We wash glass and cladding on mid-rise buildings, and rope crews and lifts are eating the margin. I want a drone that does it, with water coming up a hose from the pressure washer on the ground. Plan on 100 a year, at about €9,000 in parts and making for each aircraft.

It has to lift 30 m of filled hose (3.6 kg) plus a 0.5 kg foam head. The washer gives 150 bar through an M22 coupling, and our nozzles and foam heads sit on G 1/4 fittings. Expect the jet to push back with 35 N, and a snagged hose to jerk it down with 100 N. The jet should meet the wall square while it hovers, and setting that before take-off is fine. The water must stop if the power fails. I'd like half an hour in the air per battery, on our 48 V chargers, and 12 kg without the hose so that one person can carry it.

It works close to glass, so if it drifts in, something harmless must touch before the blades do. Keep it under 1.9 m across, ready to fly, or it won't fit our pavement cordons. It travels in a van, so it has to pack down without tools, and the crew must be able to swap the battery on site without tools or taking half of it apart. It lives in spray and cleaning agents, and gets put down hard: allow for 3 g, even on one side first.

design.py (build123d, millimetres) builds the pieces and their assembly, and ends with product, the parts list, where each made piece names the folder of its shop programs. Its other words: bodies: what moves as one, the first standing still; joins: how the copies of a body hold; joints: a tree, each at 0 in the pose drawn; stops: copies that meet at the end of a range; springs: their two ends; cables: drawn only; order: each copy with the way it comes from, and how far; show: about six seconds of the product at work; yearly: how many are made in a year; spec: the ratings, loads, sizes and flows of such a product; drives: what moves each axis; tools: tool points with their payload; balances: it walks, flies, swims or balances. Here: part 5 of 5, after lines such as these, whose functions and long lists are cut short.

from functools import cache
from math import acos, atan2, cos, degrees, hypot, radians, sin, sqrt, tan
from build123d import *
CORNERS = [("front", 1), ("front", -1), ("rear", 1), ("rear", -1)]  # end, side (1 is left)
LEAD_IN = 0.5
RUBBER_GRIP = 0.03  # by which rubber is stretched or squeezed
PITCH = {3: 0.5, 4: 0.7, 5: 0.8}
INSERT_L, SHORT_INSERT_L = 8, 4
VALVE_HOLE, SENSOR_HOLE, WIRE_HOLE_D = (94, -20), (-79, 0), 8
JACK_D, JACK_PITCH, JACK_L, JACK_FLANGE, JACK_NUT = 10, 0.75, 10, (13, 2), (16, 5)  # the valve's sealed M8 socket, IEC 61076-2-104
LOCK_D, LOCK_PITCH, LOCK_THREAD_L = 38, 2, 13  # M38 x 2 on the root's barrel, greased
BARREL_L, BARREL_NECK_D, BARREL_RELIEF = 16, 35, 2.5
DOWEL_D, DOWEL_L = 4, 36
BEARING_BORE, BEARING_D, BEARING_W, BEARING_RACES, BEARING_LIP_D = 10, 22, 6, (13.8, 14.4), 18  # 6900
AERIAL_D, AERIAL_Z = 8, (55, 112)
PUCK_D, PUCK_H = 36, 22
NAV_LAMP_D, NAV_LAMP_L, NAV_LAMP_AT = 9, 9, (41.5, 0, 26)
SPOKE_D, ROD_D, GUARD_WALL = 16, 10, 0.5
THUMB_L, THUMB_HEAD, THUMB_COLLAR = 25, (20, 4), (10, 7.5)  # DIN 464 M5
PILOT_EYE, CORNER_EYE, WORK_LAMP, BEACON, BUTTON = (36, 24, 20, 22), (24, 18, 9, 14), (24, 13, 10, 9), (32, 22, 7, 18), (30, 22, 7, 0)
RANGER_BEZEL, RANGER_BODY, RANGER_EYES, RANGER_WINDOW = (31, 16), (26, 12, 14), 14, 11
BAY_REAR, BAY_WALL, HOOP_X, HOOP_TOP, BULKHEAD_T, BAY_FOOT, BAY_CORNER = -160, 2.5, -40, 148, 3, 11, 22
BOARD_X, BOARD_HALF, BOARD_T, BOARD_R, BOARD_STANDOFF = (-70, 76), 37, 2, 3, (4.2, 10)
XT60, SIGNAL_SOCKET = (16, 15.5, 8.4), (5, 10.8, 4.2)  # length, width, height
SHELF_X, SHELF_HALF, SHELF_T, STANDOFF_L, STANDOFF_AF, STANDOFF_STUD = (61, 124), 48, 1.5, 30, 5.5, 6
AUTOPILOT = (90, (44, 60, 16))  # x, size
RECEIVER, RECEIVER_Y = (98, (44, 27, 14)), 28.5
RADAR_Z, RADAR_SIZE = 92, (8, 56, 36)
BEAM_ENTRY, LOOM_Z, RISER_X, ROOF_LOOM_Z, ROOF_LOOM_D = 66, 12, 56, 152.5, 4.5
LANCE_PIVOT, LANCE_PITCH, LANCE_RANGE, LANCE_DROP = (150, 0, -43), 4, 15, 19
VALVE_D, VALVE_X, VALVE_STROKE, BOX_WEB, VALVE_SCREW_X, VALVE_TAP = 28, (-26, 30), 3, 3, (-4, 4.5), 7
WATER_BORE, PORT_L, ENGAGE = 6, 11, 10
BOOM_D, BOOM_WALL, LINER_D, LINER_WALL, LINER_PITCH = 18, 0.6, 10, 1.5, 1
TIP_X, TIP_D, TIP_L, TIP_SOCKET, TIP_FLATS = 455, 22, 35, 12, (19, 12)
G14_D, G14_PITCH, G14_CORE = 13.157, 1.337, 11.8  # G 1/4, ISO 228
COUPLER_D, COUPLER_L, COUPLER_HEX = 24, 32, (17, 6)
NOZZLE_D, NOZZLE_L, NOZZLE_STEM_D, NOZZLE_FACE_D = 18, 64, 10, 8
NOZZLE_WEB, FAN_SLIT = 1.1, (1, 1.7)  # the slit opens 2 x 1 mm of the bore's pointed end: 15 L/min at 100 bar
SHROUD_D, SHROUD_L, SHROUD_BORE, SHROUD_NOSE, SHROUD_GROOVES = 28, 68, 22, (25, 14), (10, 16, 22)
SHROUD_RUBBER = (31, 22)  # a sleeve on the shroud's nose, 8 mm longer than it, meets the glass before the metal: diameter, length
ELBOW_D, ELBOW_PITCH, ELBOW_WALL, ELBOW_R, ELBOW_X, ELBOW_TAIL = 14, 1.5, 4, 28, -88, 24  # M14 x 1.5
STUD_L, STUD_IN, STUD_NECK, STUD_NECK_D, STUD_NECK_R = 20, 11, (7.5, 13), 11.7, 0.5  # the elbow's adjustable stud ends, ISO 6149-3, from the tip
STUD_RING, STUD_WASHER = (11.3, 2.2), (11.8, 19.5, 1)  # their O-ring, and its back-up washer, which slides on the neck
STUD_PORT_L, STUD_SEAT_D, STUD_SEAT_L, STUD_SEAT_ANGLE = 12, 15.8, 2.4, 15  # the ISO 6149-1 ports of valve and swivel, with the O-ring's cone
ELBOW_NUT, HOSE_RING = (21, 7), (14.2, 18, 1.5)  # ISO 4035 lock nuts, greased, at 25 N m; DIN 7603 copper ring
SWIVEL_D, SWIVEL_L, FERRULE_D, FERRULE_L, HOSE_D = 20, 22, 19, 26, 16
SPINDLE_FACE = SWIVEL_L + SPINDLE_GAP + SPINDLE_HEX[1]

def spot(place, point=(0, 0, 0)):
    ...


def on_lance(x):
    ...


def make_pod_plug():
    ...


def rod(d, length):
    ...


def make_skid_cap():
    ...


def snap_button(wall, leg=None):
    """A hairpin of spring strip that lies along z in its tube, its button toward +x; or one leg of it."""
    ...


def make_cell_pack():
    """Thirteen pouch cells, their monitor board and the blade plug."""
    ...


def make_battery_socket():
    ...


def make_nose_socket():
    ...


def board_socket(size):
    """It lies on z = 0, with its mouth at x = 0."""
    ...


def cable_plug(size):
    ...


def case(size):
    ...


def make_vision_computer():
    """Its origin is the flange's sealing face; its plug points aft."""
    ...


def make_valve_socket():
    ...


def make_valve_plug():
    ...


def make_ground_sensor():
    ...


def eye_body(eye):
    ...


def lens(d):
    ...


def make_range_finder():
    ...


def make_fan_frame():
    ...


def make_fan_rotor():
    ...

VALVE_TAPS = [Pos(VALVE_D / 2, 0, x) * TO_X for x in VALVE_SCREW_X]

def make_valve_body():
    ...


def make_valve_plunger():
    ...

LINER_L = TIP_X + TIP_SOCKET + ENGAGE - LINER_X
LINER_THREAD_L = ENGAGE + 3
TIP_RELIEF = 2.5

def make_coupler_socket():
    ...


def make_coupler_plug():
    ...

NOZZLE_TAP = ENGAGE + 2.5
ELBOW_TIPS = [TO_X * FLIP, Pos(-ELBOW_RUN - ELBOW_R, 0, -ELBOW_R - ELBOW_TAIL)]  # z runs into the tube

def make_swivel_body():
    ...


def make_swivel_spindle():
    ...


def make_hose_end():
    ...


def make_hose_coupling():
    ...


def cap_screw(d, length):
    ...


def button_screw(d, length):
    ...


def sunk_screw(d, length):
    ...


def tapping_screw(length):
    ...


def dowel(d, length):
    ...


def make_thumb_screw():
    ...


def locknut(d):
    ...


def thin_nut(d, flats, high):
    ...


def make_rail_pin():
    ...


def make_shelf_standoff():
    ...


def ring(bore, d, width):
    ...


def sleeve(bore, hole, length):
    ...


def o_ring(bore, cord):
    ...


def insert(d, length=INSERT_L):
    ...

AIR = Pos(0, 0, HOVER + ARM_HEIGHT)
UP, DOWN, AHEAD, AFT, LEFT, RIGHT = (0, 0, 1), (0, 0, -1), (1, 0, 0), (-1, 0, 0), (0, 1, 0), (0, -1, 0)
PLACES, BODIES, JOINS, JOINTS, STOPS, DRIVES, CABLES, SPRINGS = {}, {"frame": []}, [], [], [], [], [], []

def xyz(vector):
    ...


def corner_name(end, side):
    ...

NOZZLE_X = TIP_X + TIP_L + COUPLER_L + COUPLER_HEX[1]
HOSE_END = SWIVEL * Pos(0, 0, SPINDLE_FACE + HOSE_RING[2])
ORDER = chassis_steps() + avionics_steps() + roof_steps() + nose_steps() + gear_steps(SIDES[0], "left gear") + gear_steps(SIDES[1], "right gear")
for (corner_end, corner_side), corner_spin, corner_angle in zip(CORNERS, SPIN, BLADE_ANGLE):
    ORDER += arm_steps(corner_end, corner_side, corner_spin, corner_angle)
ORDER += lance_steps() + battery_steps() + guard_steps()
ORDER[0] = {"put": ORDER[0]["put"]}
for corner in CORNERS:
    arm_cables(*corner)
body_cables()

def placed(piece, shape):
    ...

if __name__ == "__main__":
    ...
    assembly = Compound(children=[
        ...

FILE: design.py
        *placed("Loom sleeve", sleeve(ROOF_LOOM_D, WIRE_HOLE_D, BULKHEAD_T)),  # Loom sleeve
        *placed("Hoop button", snap_button(GUARD_WALL)),  # Hoop button
        *placed("Brace button", snap_button(GUARD_WALL)),  # Brace button
        *placed("Slide button", snap_button(GUARD_WALL, Keep.TOP)),  # Slide button
        *placed("Slide button spring", snap_button(GUARD_WALL, Keep.BOTTOM)),  # Slide button spring
        *placed("Rail pin", make_rail_pin()),  # Rail pin
        *placed("Thumb screw", make_thumb_screw()),  # Thumb screw
        *placed("Shelf standoff", make_shelf_standoff()),  # Shelf standoff
        *placed("Skid cap", make_skid_cap()),  # Skid cap
        *placed("Shroud nose", ring(SHROUD_NOSE[0] * (1 - RUBBER_GRIP), *SHROUD_RUBBER)),  # Shroud nose
        *placed("Radio aerial", rod(AERIAL_D, AERIAL_Z[1] - AERIAL_Z[0])),  # Radio aerial
        *placed("Positioning aerial", rod(PUCK_D, PUCK_H)),  # Positioning aerial
        *placed("Navigation lamp", rod(NAV_LAMP_D, NAV_LAMP_L)),  # Navigation lamp
        *placed("Cell pack", make_cell_pack()),  # Cell pack
        *placed("Battery socket", make_battery_socket()),  # Battery socket
        *placed("Nose socket", make_nose_socket()),  # Nose socket
        *placed("Valve socket", make_valve_socket()),  # Valve socket
        *placed("Valve plug", make_valve_plug()),  # Valve plug
        *placed("Socket nut", thin_nut(JACK_D, *JACK_NUT)),  # Socket nut
        *placed("Power socket", board_socket(XT60)),  # Power socket
        *placed("Power plug", cable_plug(XT60)),  # Power plug
        *placed("Pod plug", make_pod_plug()),  # Pod plug
        *placed("Signal socket", board_socket(SIGNAL_SOCKET)),  # Signal socket
        *placed("Signal plug", cable_plug(SIGNAL_SOCKET)),  # Signal plug
        *placed("Flight controller", case(AUTOPILOT[1])),  # Flight controller
        *placed("Radio", case(RECEIVER[1])),  # Radio
        *placed("Positioning receiver", case(RECEIVER[1])),  # Positioning receiver
        *placed("Vision computer", make_vision_computer()),  # Vision computer
        *placed("Wall radar", case(RADAR_SIZE)),  # Wall radar
        *placed("Ground sensor", make_ground_sensor()),  # Ground sensor
        *placed("Pilot camera", eye_body(PILOT_EYE)),  # Pilot camera
        *placed("Pilot window", lens(PILOT_EYE[3])),  # Pilot window
        *placed("Corner camera", eye_body(CORNER_EYE)),  # Corner camera
        *placed("Corner window", lens(CORNER_EYE[3])),  # Corner window
        *placed("Work lamp", eye_body(WORK_LAMP)),  # Work lamp
        *placed("Lamp window", lens(WORK_LAMP[3])),  # Lamp window
        *placed("Range finder", make_range_finder()),  # Range finder
        *placed("Range window", lens(RANGER_WINDOW)),  # Range window
        *placed("Beacon", eye_body(BEACON)),  # Beacon
        *placed("Beacon lens", lens(BEACON[3])),  # Beacon lens
        *placed("Power button", eye_body(BUTTON)),  # Power button
        *placed("Fan frame", make_fan_frame()),  # Fan frame
        *placed("Fan rotor", make_fan_rotor()),  # Fan rotor
        *placed("Valve body", make_valve_body()),  # Valve body
        *placed("Valve plunger", make_valve_plunger()),  # Valve plunger
        *placed("Coupler socket", make_coupler_socket()),  # Coupler socket
        *placed("Coupler plug", make_coupler_plug()),  # Coupler plug
        *placed("Swivel body", make_swivel_body()),  # Swivel body
        *placed("Swivel spindle", make_swivel_spindle()),  # Swivel spindle
        *placed("Hose end", make_hose_end()),  # Hose end
        *placed("Hose coupling", make_hose_coupling()),  # Hose coupling
        *placed("Keel screw", button_screw(4, 10)),  # Keel screw
        *placed("Cradle screw", button_screw(4, 16)),  # Cradle screw
        *placed("Rail screw", button_screw(3, 8)),  # Rail screw
        *placed("Board screw", button_screw(3, 8)),  # Board screw
        *placed("Board standoff", ring(3, *BOARD_STANDOFF)),  # Board standoff
        *placed("Deck screw", button_screw(3, 8)),  # Deck screw
        *placed("Bay screw", sunk_screw(3, 30)),  # Bay screw
        *placed("Bay foot screw", button_screw(3, 10)),  # Bay foot screw
        *placed("Socket screw", tapping_screw(9.5)),  # Socket screw
        *placed("Belly screw", button_screw(3, 16)),  # Belly screw
        *placed("Shelf screw", button_screw(3, 8)),  # Shelf screw
        *placed("Fan screw", tapping_screw(16)),  # Fan screw
        *placed("Computer screw", tapping_screw(9.5)),  # Computer screw
        *placed("Nose screw", button_screw(3, 8)),  # Nose screw
        *placed("Chin screw", button_screw(3, 10)),  # Chin screw
        *placed("Roof screw", tapping_screw(8)),  # Roof screw
        *placed("Leg bolt", cap_screw(4, 20)),  # Leg bolt
        *placed("Leg collar screw", cap_screw(4, 16)),  # Leg collar screw
        *placed("Root screw", cap_screw(4, 35)),  # Root screw
        *placed("Arm dowel", dowel(DOWEL_D, DOWEL_L)),  # Arm dowel
        *placed("Key insert", insert(3, SHORT_INSERT_L)),  # Key insert
        *placed("Key screw", button_screw(3, 8)),  # Key screw
        *placed("Pod key screw", button_screw(4, 10)),  # Pod key screw
        *placed("Pod screw", cap_screw(3, 16)),  # Pod screw
        *placed("Motor screw", sunk_screw(4, 10)),  # Motor screw
        *placed("Retainer screw", sunk_screw(4, 10)),  # Retainer screw
        *placed("Cover screw", button_screw(3, 10)),  # Cover screw
        *placed("Hub screw", sunk_screw(4, 10)),  # Hub screw
        *placed("Blade screw", button_screw(4, 8)),  # Blade screw
        *placed("Bearing inner ring", ring(BEARING_BORE, BEARING_RACES[0], BEARING_W)),  # Bearing inner ring
        *placed("Bearing outer ring", ring(BEARING_RACES[1], BEARING_D, BEARING_W)),  # Bearing outer ring
        *placed("Clamp screw", cap_screw(4, 20)),  # Clamp screw
        *placed("Clamp nut", locknut(4)),  # Clamp nut
        *placed("Post insert", insert(5)),  # Post insert
        *placed("Knob insert", insert(4)),  # Knob insert
        *placed("Pitch insert", insert(5)),  # Pitch insert
        *placed("Knob screw", button_screw(4, 8)),  # Knob screw
        *placed("Pivot bolt", cap_screw(5, 60)),  # Pivot bolt
        *placed("Pivot nut", locknut(5)),  # Pivot nut
        *placed("Pitch screw", cap_screw(5, 12)),  # Pitch screw
        *placed("Valve screw", button_screw(4, 8)),  # Valve screw
        *placed("Elbow nut", thin_nut(ELBOW_D, *ELBOW_NUT)),  # Elbow nut
        *placed("Elbow ring", o_ring(*STUD_RING)),  # Elbow ring
        *placed("Hose ring", ring(*HOSE_RING)),  # Hose ring
    ])


def made(folder, material, finish, **more):
    return {"folder": folder, "material": material, "finish": finish, **more}


def unit(name, finish, grams, material, **more):
    return {"bought": name, "finish": finish, "grams": grams, "material": material, **more}


def thread(male, d, pitch, start, end):
    return {"male": male, "d": d, "pitch": pitch, "from": [0, 0, start], "to": [0, 0, end]}


AL, HARD_AL, SHEET, NYLON = "aluminium 6061-T6", "aluminium 7075-T6", "aluminium 5052-H32", "PA12"
MOULDED = "PC-ABS V0"
TURNING_STEEL, WET_STEEL = "stainless steel 303", "stainless steel 316"
TITANIUM = "titanium grade 2"  # it bears the cleaning agents as 316 does, and is the lighter far out on the lance
GREEN, BLACK, GREY, BRIGHT = "#4fc998 paint", "black anodised", "#4a4d52 anodised", "stainless steel"
DARK, DYED, CARBON, GLASS = "#45484d plastic", "black plastic", "#1e2024 plastic", "#07080c plastic"
MOTOR_SET = "frameless brushless outrunner motor 62 x 18, 24N28P, 150 KV, 48 V, 38 A rated, 69 A peak"
HINGE_UNIT = "torque hinge insert, friction 1.5 N m, knurled case 8 and knurled shaft 4, stainless"
POWER_CONNECTOR, SIGNAL_CONNECTOR = "XT60 connector pair, 60 A", "JST GH connector pair, 6 way, latching"
FAN_UNIT = "brushless fan motor with impeller, 40 x 40 x 10, 12 V 1 W, potted, IP68"
VALVE_UNIT = "pressure-balanced coaxial solenoid valve 2/2, normally closed, 12 V 8 W, 200 bar, FKM seals"
COUPLER_UNIT, SWIVEL_UNIT = "quick coupler 1/4 inch, G 1/4, 280 bar, FKM seal", "hose swivel M14 x 1.5, 280 bar, FKM seal"
ROTORS = [corner_name(*corner) + " rotor" for corner in CORNERS]
SHOW_TURN = 1080
SHOW = [{"lance": -LANCE_RANGE - LANCE_PITCH}, {"lance": LANCE_RANGE - LANCE_PITCH}, {"lance": 0, "valve": VALVE_STROKE}, {"valve": 0}]

product = {
    "name": "Hose-fed facade cleaning drone",
    "yearly": 100,
    "balances": True,
    "pieces": {
        "Belly plate": made("belly_plate", AL, BLACK),
        "Board tray": made("board_tray", AL, BLACK),
        "Deck": made("deck", AL, GREY),
        "Front beam": made("front_beam", AL, GREY),
        "Rear beam": made("rear_beam", AL, GREY),
        "Side rail": made("side_rail", AL, BLACK),
        "Shelf": made("shelf", AL, BLACK),
        "Gimbal bracket": made("gimbal_bracket", AL, BLACK),
        "Cradle": made("cradle", SHEET, BLACK),
        "Bay floor": made("bay_floor", NYLON, DARK),
        "Battery bay": made("battery_bay", NYLON, DARK),
        "Belly cover": made("belly_cover", NYLON, GREEN),
        "Nose": made("nose", NYLON, GREEN),
        "Roof": made("roof", NYLON, GREEN),
        "Grille": made("grille", NYLON, DARK),
        "Roof pad": made("roof_pad", NYLON, DARK),
        "Power board": made("power_board", "FR4", "green"),
        "Leg mount": made("leg_mount", NYLON, DARK),
        "Leg collar": made("leg_collar", AL, BLACK),
        "Leg": made("leg", AL, GREEN),
        "Skid": made("skid", AL, GREEN),
        "Skid tee": made("skid_tee", NYLON, DYED),
        "Arm root": made("arm_root", HARD_AL, GREY, threads=[thread(True, LOCK_D, LOCK_PITCH, 0, -LOCK_THREAD_L)]),
        "Knuckle": made("knuckle", HARD_AL, BLACK),
        "Lock collar": made("lock_collar", HARD_AL, BLACK, threads=[thread(False, LOCK_D, LOCK_PITCH, -BARREL_L, LEAD_IN)]),
        "Front arm": made("front_arm", AL, GREEN),
        "Rear arm": made("rear_arm", AL, GREEN),
        "Motor pod": made("motor_pod", AL, BLACK),
        "Motor base": made("motor_base", AL, BLACK),
        "Motor bell": made("motor_bell", HARD_AL, BLACK),
        "Motor shaft": made("motor_shaft", TURNING_STEEL, BRIGHT),
        "Bearing spacer": made("bearing_spacer", HARD_AL, BLACK),
        "Bell spacer": made("bell_spacer", HARD_AL, BLACK),
        "Shaft retainer": made("shaft_retainer", TURNING_STEEL, BRIGHT),
        "Propeller hub": made("propeller_hub", HARD_AL, BLACK),
        "Hub plate": made("hub_plate", AL, BLACK),
        "Blade post": made("blade_post", TURNING_STEEL, BRIGHT),
        "Aerial cover": made("aerial_cover", NYLON, DARK),
        "Dome mast": made("dome_mast", NYLON, DARK),
        "Dome": made("dome", NYLON, DARK),
        "Guard clamp": made("guard_clamp", NYLON, DYED),
        "Guard cross": made("guard_cross", NYLON, DYED),
        "Guard rail": made("guard_rail", AL, BLACK),
        "Guard spoke": made("guard_spoke", AL, BLACK),
        "Guard stub": made("guard_stub", AL, BLACK),
        "Guard brace": made("guard_brace", AL, BLACK),
        "Guard hoop": made("guard_hoop", AL, BLACK),
        "Guard bush": made("guard_bush", AL, BLACK),
        "Brace collar": made("brace_collar", NYLON, DYED),
        "Valve box": made("valve_box", NYLON, DYED),
        "Boom": made("boom", AL, BLACK),
        "Liner": made("liner", TITANIUM, BRIGHT, threads=[thread(True, LINER_D, LINER_PITCH, 0, LINER_THREAD_L), thread(True, LINER_D, LINER_PITCH, LINER_L, LINER_L - LINER_THREAD_L)]),
        "Lance tip": made("lance_tip", TITANIUM, BRIGHT, threads=[thread(False, LINER_D, LINER_PITCH, TIP_SOCKET, TIP_SOCKET + ENGAGE + 2), thread(True, G14_D, G14_PITCH, TIP_L + ENGAGE, TIP_L + TIP_RELIEF)]),
        "Nozzle": made("nozzle", WET_STEEL, BRIGHT, threads=[thread(False, G14_D, G14_PITCH, 0, NOZZLE_TAP)]),
        "Nozzle shroud": made("nozzle_shroud", AL, "aluminium"),
        "Elbow": made("elbow", TITANIUM, BRIGHT, threads=[{**thread(True, ELBOW_D, ELBOW_PITCH, 0, 0), "from": xyz(spot(tip, (0, 0, start))), "to": xyz(spot(tip, (0, 0, end)))}
                                                          for tip in ELBOW_TIPS for start, end in ((0, STUD_NECK[0]), (STUD_NECK[1], STUD_L))]),
        "Battery case": made("battery_case", MOULDED, GREEN),
        "Battery lid": made("battery_lid", NYLON, GREEN),
        "Latch lever": made("latch_lever", HARD_AL, BLACK),
        "Latch knob": made("latch_knob", NYLON, DYED),
        "Latch spring": made("latch_spring", "stainless steel 304", BRIGHT),
        "Battery bail": made("battery_bail", "stainless steel 304", BRIGHT),
        "Bail block": made("bail_block", NYLON, DYED),
        "Side window": made("side_window", NYLON, DARK),
        "Tail panel": made("tail_panel", NYLON, DARK),
        "Rear window": made("rear_window", NYLON, GLASS),
        "Nose seal": made("nose_seal", "foam", "black foam"),
        "Deck seal": made("deck_seal", "foam", "black foam"),
        "Chin seal": made("chin_seal", "foam", "black foam"),
        "Computer seal": made("computer_seal", "foam", "black foam"),
        "Plug seal": made("plug_seal", "foam", "black foam"),
        "Elbow washer": made("elbow_washer", WET_STEEL, BRIGHT, set=True),
        "Stator": unit(MOTOR_SET, "copper", 270, "copper on silicon steel"),
        "Magnet ring": unit(MOTOR_SET, "bright steel", 72, "neodymium magnets in a steel ring"),
        "Motor controller": unit("potted brushless motor controller 100 V 80 A, CAN, with sealed sockets and 12 V lamp output", DYED, 45, "aluminium and epoxy"),
        "Anticlockwise blade": unit("folding propeller blade 25 x 10 inch, anticlockwise, with bronze root bush, sold in balanced pairs", CARBON, 48, "carbon fibre composite"),
        "Clockwise blade": unit("folding propeller blade 25 x 10 inch, clockwise, with bronze root bush, sold in balanced pairs", CARBON, 48, "carbon fibre composite"),
        "Blade shim": unit("PTFE washer 8.1 x 18 x 0.5", "white plastic", 0.2, "PTFE"),
        "Blade washer": unit("wave spring washer 8 x 14 x 0.15, for 8 mm shaft, 25 N", "bright steel", 0.119, "stainless spring steel 301", flexible=True),
        "Preload washer": unit("wave spring washer for bearing 608, 21.6 x 17.8 x 0.3, 30 N", "bright steel", 0.277, "stainless spring steel 301", flexible=True),
        "Knob washer": unit("large or penny washer M4, 20 x 1.2, stainless", "blackened steel", 2.8, "stainless steel 304"),
        "Hinge pin": unit(HINGE_UNIT, BRIGHT, 1.5, "stainless steel 420"),
        "Hinge case": unit(HINGE_UNIT, "blackened steel", 4.5, "stainless steel 420"),

        "Knuckle sleeve": unit("grommet sleeve 12 x 14.4 x 7", "black rubber", 0.4, "silicone"),
        "Root sleeve": unit("grommet sleeve 12 x 14.4 x 28", "black rubber", 1.6, "silicone"),
        "Pod sleeve": unit("grommet sleeve 12 x 14.4 x 10", "black rubber", 0.6, "silicone"),
        "Phase sleeve": unit("grommet sleeve 3.5 x 4.6 x 10", "black rubber", 0.1, "silicone"),
        "Fan sleeve": unit("grommet sleeve 1.5 x 3.6 x 6", "black rubber", 0.1, "silicone"),
        "Loom sleeve": unit("slit grommet sleeve 4.5 x 8.2 x 3", "black rubber", 0.1, "silicone"),
        "Hoop button": unit("tube snap button 3 mm, single, for 10 x 0.5 tube", BRIGHT, 0.5, "stainless spring steel 301", flexible=True),
        **{name: unit("tube snap button 3 mm, single, for 10 x 0.5 tube", BRIGHT, grams, "stainless spring steel 301", flexible=True)
           for name, grams in (("Brace button", 0.5), ("Slide button", 0.35), ("Slide button spring", 0.15))},
        "Rail pin": unit("slotted spring pin ISO 8752 3 x 10, heavy duty, stainless", BRIGHT, 0.326, "stainless spring steel 301", flexible=True),
        "Thumb screw": unit("knurled thumb screw M5 x 25, with collar and nylon locking patch, head 20 x 11.5", BRIGHT, 17.5, TURNING_STEEL, threads=[thread(True, 5, PITCH[5], 0, -THUMB_L)]),
        "Shelf standoff": unit("brass pillar M3 x 30, male and female, hexagon 5.5", "brass", 6.5, "brass",
                               threads=[thread(True, 3, PITCH[3], 0, -STANDOFF_STUD), thread(False, 3, PITCH[3], STANDOFF_L, STANDOFF_L - 8)]),
        "Skid cap": unit("rubber tube cap 22", "black rubber", 8, "rubber EPDM"),
        "Shroud nose": unit("rubber sleeve 24.25 x 31 x 22", "black rubber", 7.5, "rubber EPDM"),
        "Radio aerial": unit("sleeve dipole aerial 2.4 and 5.8 GHz", DYED, 6, "brass in plastic"),
        "Positioning aerial": unit("multi-band GNSS helical aerial", "white plastic", 18, "plastic"),
        "Navigation lamp": unit("LED navigation lamp 12 V 1 W", "white plastic", 1, "PC"),
        "Cell pack": unit("lithium-ion pack 13S 48 V 977 Wh, with protection board, thermistor, switch, fuse and blade plug", "aluminium", 4430, "pouch cells"),
        "Battery socket": unit("anti-spark blade socket 60 V, 120 A rated, 250 A peak, with floating contacts, screw terminals, and switch and data contacts", DYED, 30, "PA6-GF30 V0"),
        "Nose socket": unit("blind-mate drawer socket, 24 way, 3 A, with floating contacts", DYED, 6, "PA6-GF30 V0"),
        "Valve socket": unit("circular connector M8 A, 3 pins, panel socket, IP67, 60 V, 3 A", BRIGHT, 6, "nickel-plated brass", threads=[thread(True, JACK_D, JACK_PITCH, 0, -JACK_L)]),
        "Valve plug": unit("circular connector M8 A, 3 pins, moulded cable plug, IP67, 60 V, 3 A", DYED, 5, "TPU and brass"),
        "Power socket": unit(POWER_CONNECTOR, "yellow plastic", 4, "PA6 V0"),
        "Power plug": unit(POWER_CONNECTOR, "yellow plastic", 4, "PA6 V0"),
        "Pod plug": unit("bullet plug 4 mm, 70 A, in a sealing sleeve", "black plastic", 1.5, "gold-plated brass in PA6 V0"),
        "Signal socket": unit(SIGNAL_CONNECTOR, "white plastic", 0.2, "PA6 V0"),
        "Signal plug": unit(SIGNAL_CONNECTOR, "white plastic", 0.2, "PA6 V0"),
        "Flight controller": unit("cased flight controller 5 V 3 W, triple IMU, CAN, on a damping pad", DARK, 60, "aluminium"),
        "Radio": unit("control and video radio module 5 V 4 W", "aluminium", 30, "aluminium"),
        "Positioning receiver": unit("dual-aerial RTK receiver module 5 V 1 W", "aluminium", 30, "aluminium"),
        "Vision computer": unit("vision computer module 12 V 10 W with flanged heat sink and blind-mate plug", BLACK, 120, "aluminium"),
        "Wall radar": unit("millimetre-wave radar module 12 V 2 W", DYED, 25, "plastic"),
        "Ground sensor": unit("downward vision and range module 12 V 2 W, CAN", DYED, 55, "plastic"),
        "Pilot camera": unit("pilot camera module 5 V 1 W", DARK, 20, "aluminium"),
        "Pilot window": unit("coated cover glass 22", GLASS, 2, "glass"),
        "Corner camera": unit("fisheye camera module 5 V 0.5 W", DARK, 6, "aluminium"),
        "Corner window": unit("coated cover glass 14", GLASS, 0.7, "glass"),
        "Work lamp": unit("LED lamp module 12 V 1 W", DARK, 4, "aluminium"),
        "Lamp window": unit("coated cover glass 9", GLASS, 0.3, "glass"),
        "Range finder": unit("laser range finder module 5 V 0.5 W", DARK, 8, "plastic"),
        "Range window": unit("coated cover glass 11", GLASS, 0.4, "glass"),
        "Beacon": unit("LED strobe beacon 12 V 1 W", DARK, 8, "aluminium"),
        "Beacon lens": unit("clear lens 18", "clear", 0.6, "PC"),
        "Power button": unit("sealed piezo push button 22 mm, IP68, 24 V 0.2 A", DARK, 12, "aluminium"),
        "Fan frame": unit(FAN_UNIT, DYED, 9.9, "pbt, glass-filled"),
        "Fan rotor": unit(FAN_UNIT, DARK, 6.8, "pbt, glass-filled"),
        "Valve body": unit(VALVE_UNIT, BRIGHT, 200, WET_STEEL, threads=[thread(False, ELBOW_D, ELBOW_PITCH, VALVE_X[0] + STUD_SEAT_L, VALVE_X[0] + STUD_PORT_L),
                                                                         thread(False, LINER_D, LINER_PITCH, VALVE_X[1], VALVE_X[1] - PORT_L),
                                                                         *({**thread(False, 4, PITCH[4], 0, 0), "from": xyz(spot(p)), "to": xyz(spot(p, (0, 0, -VALVE_TAP)))} for p in VALVE_TAPS)]),
        "Valve plunger": unit(VALVE_UNIT, BRIGHT, 4.5, WET_STEEL),
        "Coupler socket": unit(COUPLER_UNIT, BRIGHT, 68, WET_STEEL, threads=[thread(False, G14_D, G14_PITCH, 0, PORT_L)]),
        "Coupler plug": unit(COUPLER_UNIT, BRIGHT, 30, WET_STEEL, threads=[thread(True, G14_D, G14_PITCH, COUPLER_L + COUPLER_HEX[1], COUPLER_L + COUPLER_HEX[1] + ENGAGE)]),
        "Swivel body": unit(SWIVEL_UNIT, BRIGHT, 33, WET_STEEL, threads=[thread(False, ELBOW_D, ELBOW_PITCH, STUD_SEAT_L, STUD_PORT_L)]),
        "Swivel spindle": unit(SWIVEL_UNIT, BRIGHT, 27, WET_STEEL, threads=[thread(True, ELBOW_D, ELBOW_PITCH, SPINDLE_FACE, SPINDLE_FACE + ENGAGE)]),
        "Hose end": unit("crimped hose end M14 x 1.5 on a 1.2 m whip of DN6 pressure hose, 400 bar", BRIGHT, 40, WET_STEEL, threads=[thread(False, ELBOW_D, ELBOW_PITCH, 0, PORT_L)]),
        "Hose coupling": unit("pressure hose coupling M22, 400 bar", "brass", 110, "brass"),
        "Lock ring": {"bought": "ORING 31x2", "material": "rubber NBR"},
        "Leg washer": {"bought": "ISO7089 M4"},
        "Pitch washer": {"bought": "ISO7089 M5"},
        "Tray screw": {"bought": "ISO7380 M3x10"},
        "Controller screw": {"bought": "ISO4762 M3x12"},
        "Keel screw": {"bought": "ISO7380 M4x10"},
        "Cradle screw": {"bought": "ISO7380 M4x16"},
        "Rail screw": {"bought": "ISO7380 M3x8"},
        "Board screw": {"bought": "ISO7380 M3x8"},
        "Board standoff": {"bought": "STANDOFF M3x10"},
        "Deck screw": {"bought": "ISO7380 M3x8"},
        "Bay screw": {"bought": "ISO10642 M3x30"},
        "Bay foot screw": {"bought": "ISO7380 M3x10"},
        "Socket screw": {"bought": "TAPPING 2.9x9.5"},
        "Belly screw": {"bought": "ISO7380 M3x16"},
        "Shelf screw": {"bought": "ISO7380 M3x8"},
        "Fan screw": {"bought": "TAPPING 2.9x16"},
        "Computer screw": {"bought": "TAPPING 2.9x9.5"},
        "Nose screw": {"bought": "ISO7380 M3x8"},
        "Tab insert": {"bought": "INSERT M3x4"},
        "Chin screw": {"bought": "ISO7380 M3x10"},
        "Roof screw": {"bought": "TAPPING 2.9x8"},
        "Leg bolt": {"bought": "ISO4762 M4x20"},
        "Leg collar screw": {"bought": "ISO4762 M4x16"},
        "Root screw": {"bought": "ISO4762 M4x35"},
        "Arm dowel": {"bought": "ISO2338 4x36", "material": "stainless steel A2", "finish": BRIGHT},
        "Key insert": {"bought": "INSERT M3x4"},
        "Key screw": {"bought": "ISO7380 M3x8", "material": "stainless steel A2", "finish": BRIGHT},
        "Pod key screw": {"bought": "ISO7380 M4x10", "material": "stainless steel A2", "finish": BRIGHT},
        "Pod screw": {"bought": "ISO4762 M3x16"},
        "Motor screw": {"bought": "ISO10642 M4x10"},
        "Retainer screw": {"bought": "ISO10642 M4x10"},
        "Cover screw": {"bought": "ISO7380 M3x10"},
        "Hub screw": {"bought": "ISO10642 M4x10"},
        "Blade screw": {"bought": "ISO7380 M4x8"},
        "Bearing inner ring": {"bought": "BEARING 6900"},
        "Bearing outer ring": {"bought": "BEARING 6900"},
        "Clamp screw": {"bought": "ISO4762 M4x20"},
        "Clamp nut": {"bought": "ISO10511 M4"},
        "Post insert": {"bought": "INSERT M5x8"},
        "Knob insert": {"bought": "INSERT M4x8"},
        "Pitch insert": {"bought": "INSERT M5x8"},
        "Knob screw": {"bought": "ISO7380 M4x8"},
        "Pivot bolt": {"bought": "ISO4762 M5x60"},
        "Pivot nut": {"bought": "ISO7040 M5"},
        "Pitch screw": {"bought": "ISO4762 M5x12"},
        "Valve screw": {"bought": "ISO7380 M4x8", "material": "stainless steel A4", "finish": BRIGHT},
        "Elbow nut": {"bought": "ISO4035 M14x1.5", "material": "stainless steel A4", "finish": BRIGHT},
        "Elbow ring": {"bought": "ORING 11.3x2.2", "material": "rubber FKM"},  # 90 Shore A
        "Hose ring": unit("flat sealing ring DIN 7603 14 x 18 x 1.5, copper, for M14", "copper", 1.3, "copper"),
        "Socket nut": {"bought": "ISO4035 M10x0.75"},
    },
    "bodies": BODIES,
    # Every other screw that clamps metal without a locknut, the pitch screws apart, gets thread locker too; only the rotors' and motors' are listed
    # Screws that bear on nylon are only nipped up; of them the legs', the valve's and the belly cover's, which also tie the rails to the belly plate, get thread locker
    "joins": JOINS,
    "joints": JOINTS,
    "stops": STOPS,
    "springs": SPRINGS,
    # With 30 m of hose, the foam head and the recoil, the front rotors hover at 3,350 rpm and 1.9 N m, the rear ones at 1.4 N m.
    # At 4.4 N m the four give 460 N, two and a half times weight and hose together.
    "drives": DRIVES,
    "tools": [{"on": "Nozzle-1", "at": xyz(spot(AIR * on_lance(NOZZLE_X + NOZZLE_L))), "payload_kg": 0.5},  # a foam head on the quick coupler
              # 30 m of hose, filled: the 1.2 m rubber whip, 0.3 kg, and 29 m of light 11 mm DN6 aramid-braided plastic hose, 200 bar, 86 + 28 g/m
              {"on": "Elbow-1", "at": xyz(spot(AIR * HOSE_END)), "payload_kg": 3.6}],
    # 48 V, 36 A in hover without hose, 53 A at full height and 220 A for seconds: the pack's fuse and electronic switch, its blade plug, two 10 mm2 leads
    #   to the power board; they come off the socket's screw terminals before the tray is dropped. The button on the roof and the radio's own stop output
    #   each work that switch by a lead to the socket's small contacts, and so cut drives and valve. A third lead brings the pack's data to the flight controller.
    #   Four XT60 outlets, 55 A peak each: 4 mm2 leads through hinge and arm to two bullet plugs at each motor controller, and three 4 mm2 phases,
    #   30 A in hover and 69 A peak, to each stator. No brakes or encoders. Controllers and bus capacitors bear 100 V; the suppressor clamps at 94.
    # Six 100 V converters of 1 A on the board, each behind a fuse of its own:
    #   5 V, twice, through an uplink each to the flight controller, which feeds and reads the positioning receiver: 0.8 A, from either.
    #   5 V through the second uplink and the flight controller to the radio: 0.8 A.
    #   12 V to the valve (switched on the board, shut without current, through the sealed socket in the tray) and the ground sensor: 0.85 A.
    #   12 V, twice, through the third uplink and the nose socket: 0.85 A for the computer, and 0.85 A that it hands on to fan, wall radar, cameras,
    #   range finder, work lamps and beacon, which it reads and switches. Video goes from the nose socket to the radio, and data from it to the flight controller.
    # Each motor controller feeds its navigation lamp.
    # CAN: flight controller, four motor controllers, ground sensor. Coaxial leads: radio to the front aerials, receiver to the rear ones.
    # Each grey lead and the valve's is a sheath with supply, return and signal cores; the small plugs at the bought modules are left out
    # An arm's four leads run in one braided sleeve from the beam to the knuckle
    "cables": CABLES,
    "order": ORDER,
    "show": [{"light": True, "move": {**{rotor: SHOW_TURN * (k + 1) for rotor in ROTORS}, **move}, "seconds": 1.5, "steady": True} for k, move in enumerate(SHOW)],
    "spec": {"grams": 12000,
             "volts": 48, "run_hours": 0.5,  # with a tenth in reserve: 31 minutes near the ground, 21 at the hose's full height
             "mates": [["Lance tip-1", "G1/4"]],
             "loads": [{"on": "Elbow-1", "newtons": 100, "way": DOWN},  # the hose, jerked
                       {"on": "Nozzle-1", "newtons": 35, "way": AFT},  # recoil
                       {"on": "Battery lid-1", "newtons": 140, "way": AFT}],  # 3 g against the latch
             "flows": [{"of": "water", "bar": 150, "in": xyz(spot(AIR * HOSE_END, (0, 0, FERRULE_L - 2))), "out": xyz(spot(AIR * on_lance(NOZZLE_X + NOZZLE_L - FAN_SLIT[1] + 0.5))),
                        "open": {"valve": 0}, "shut": {"valve": VALVE_STROKE}, "bore": 0.9}]},
}
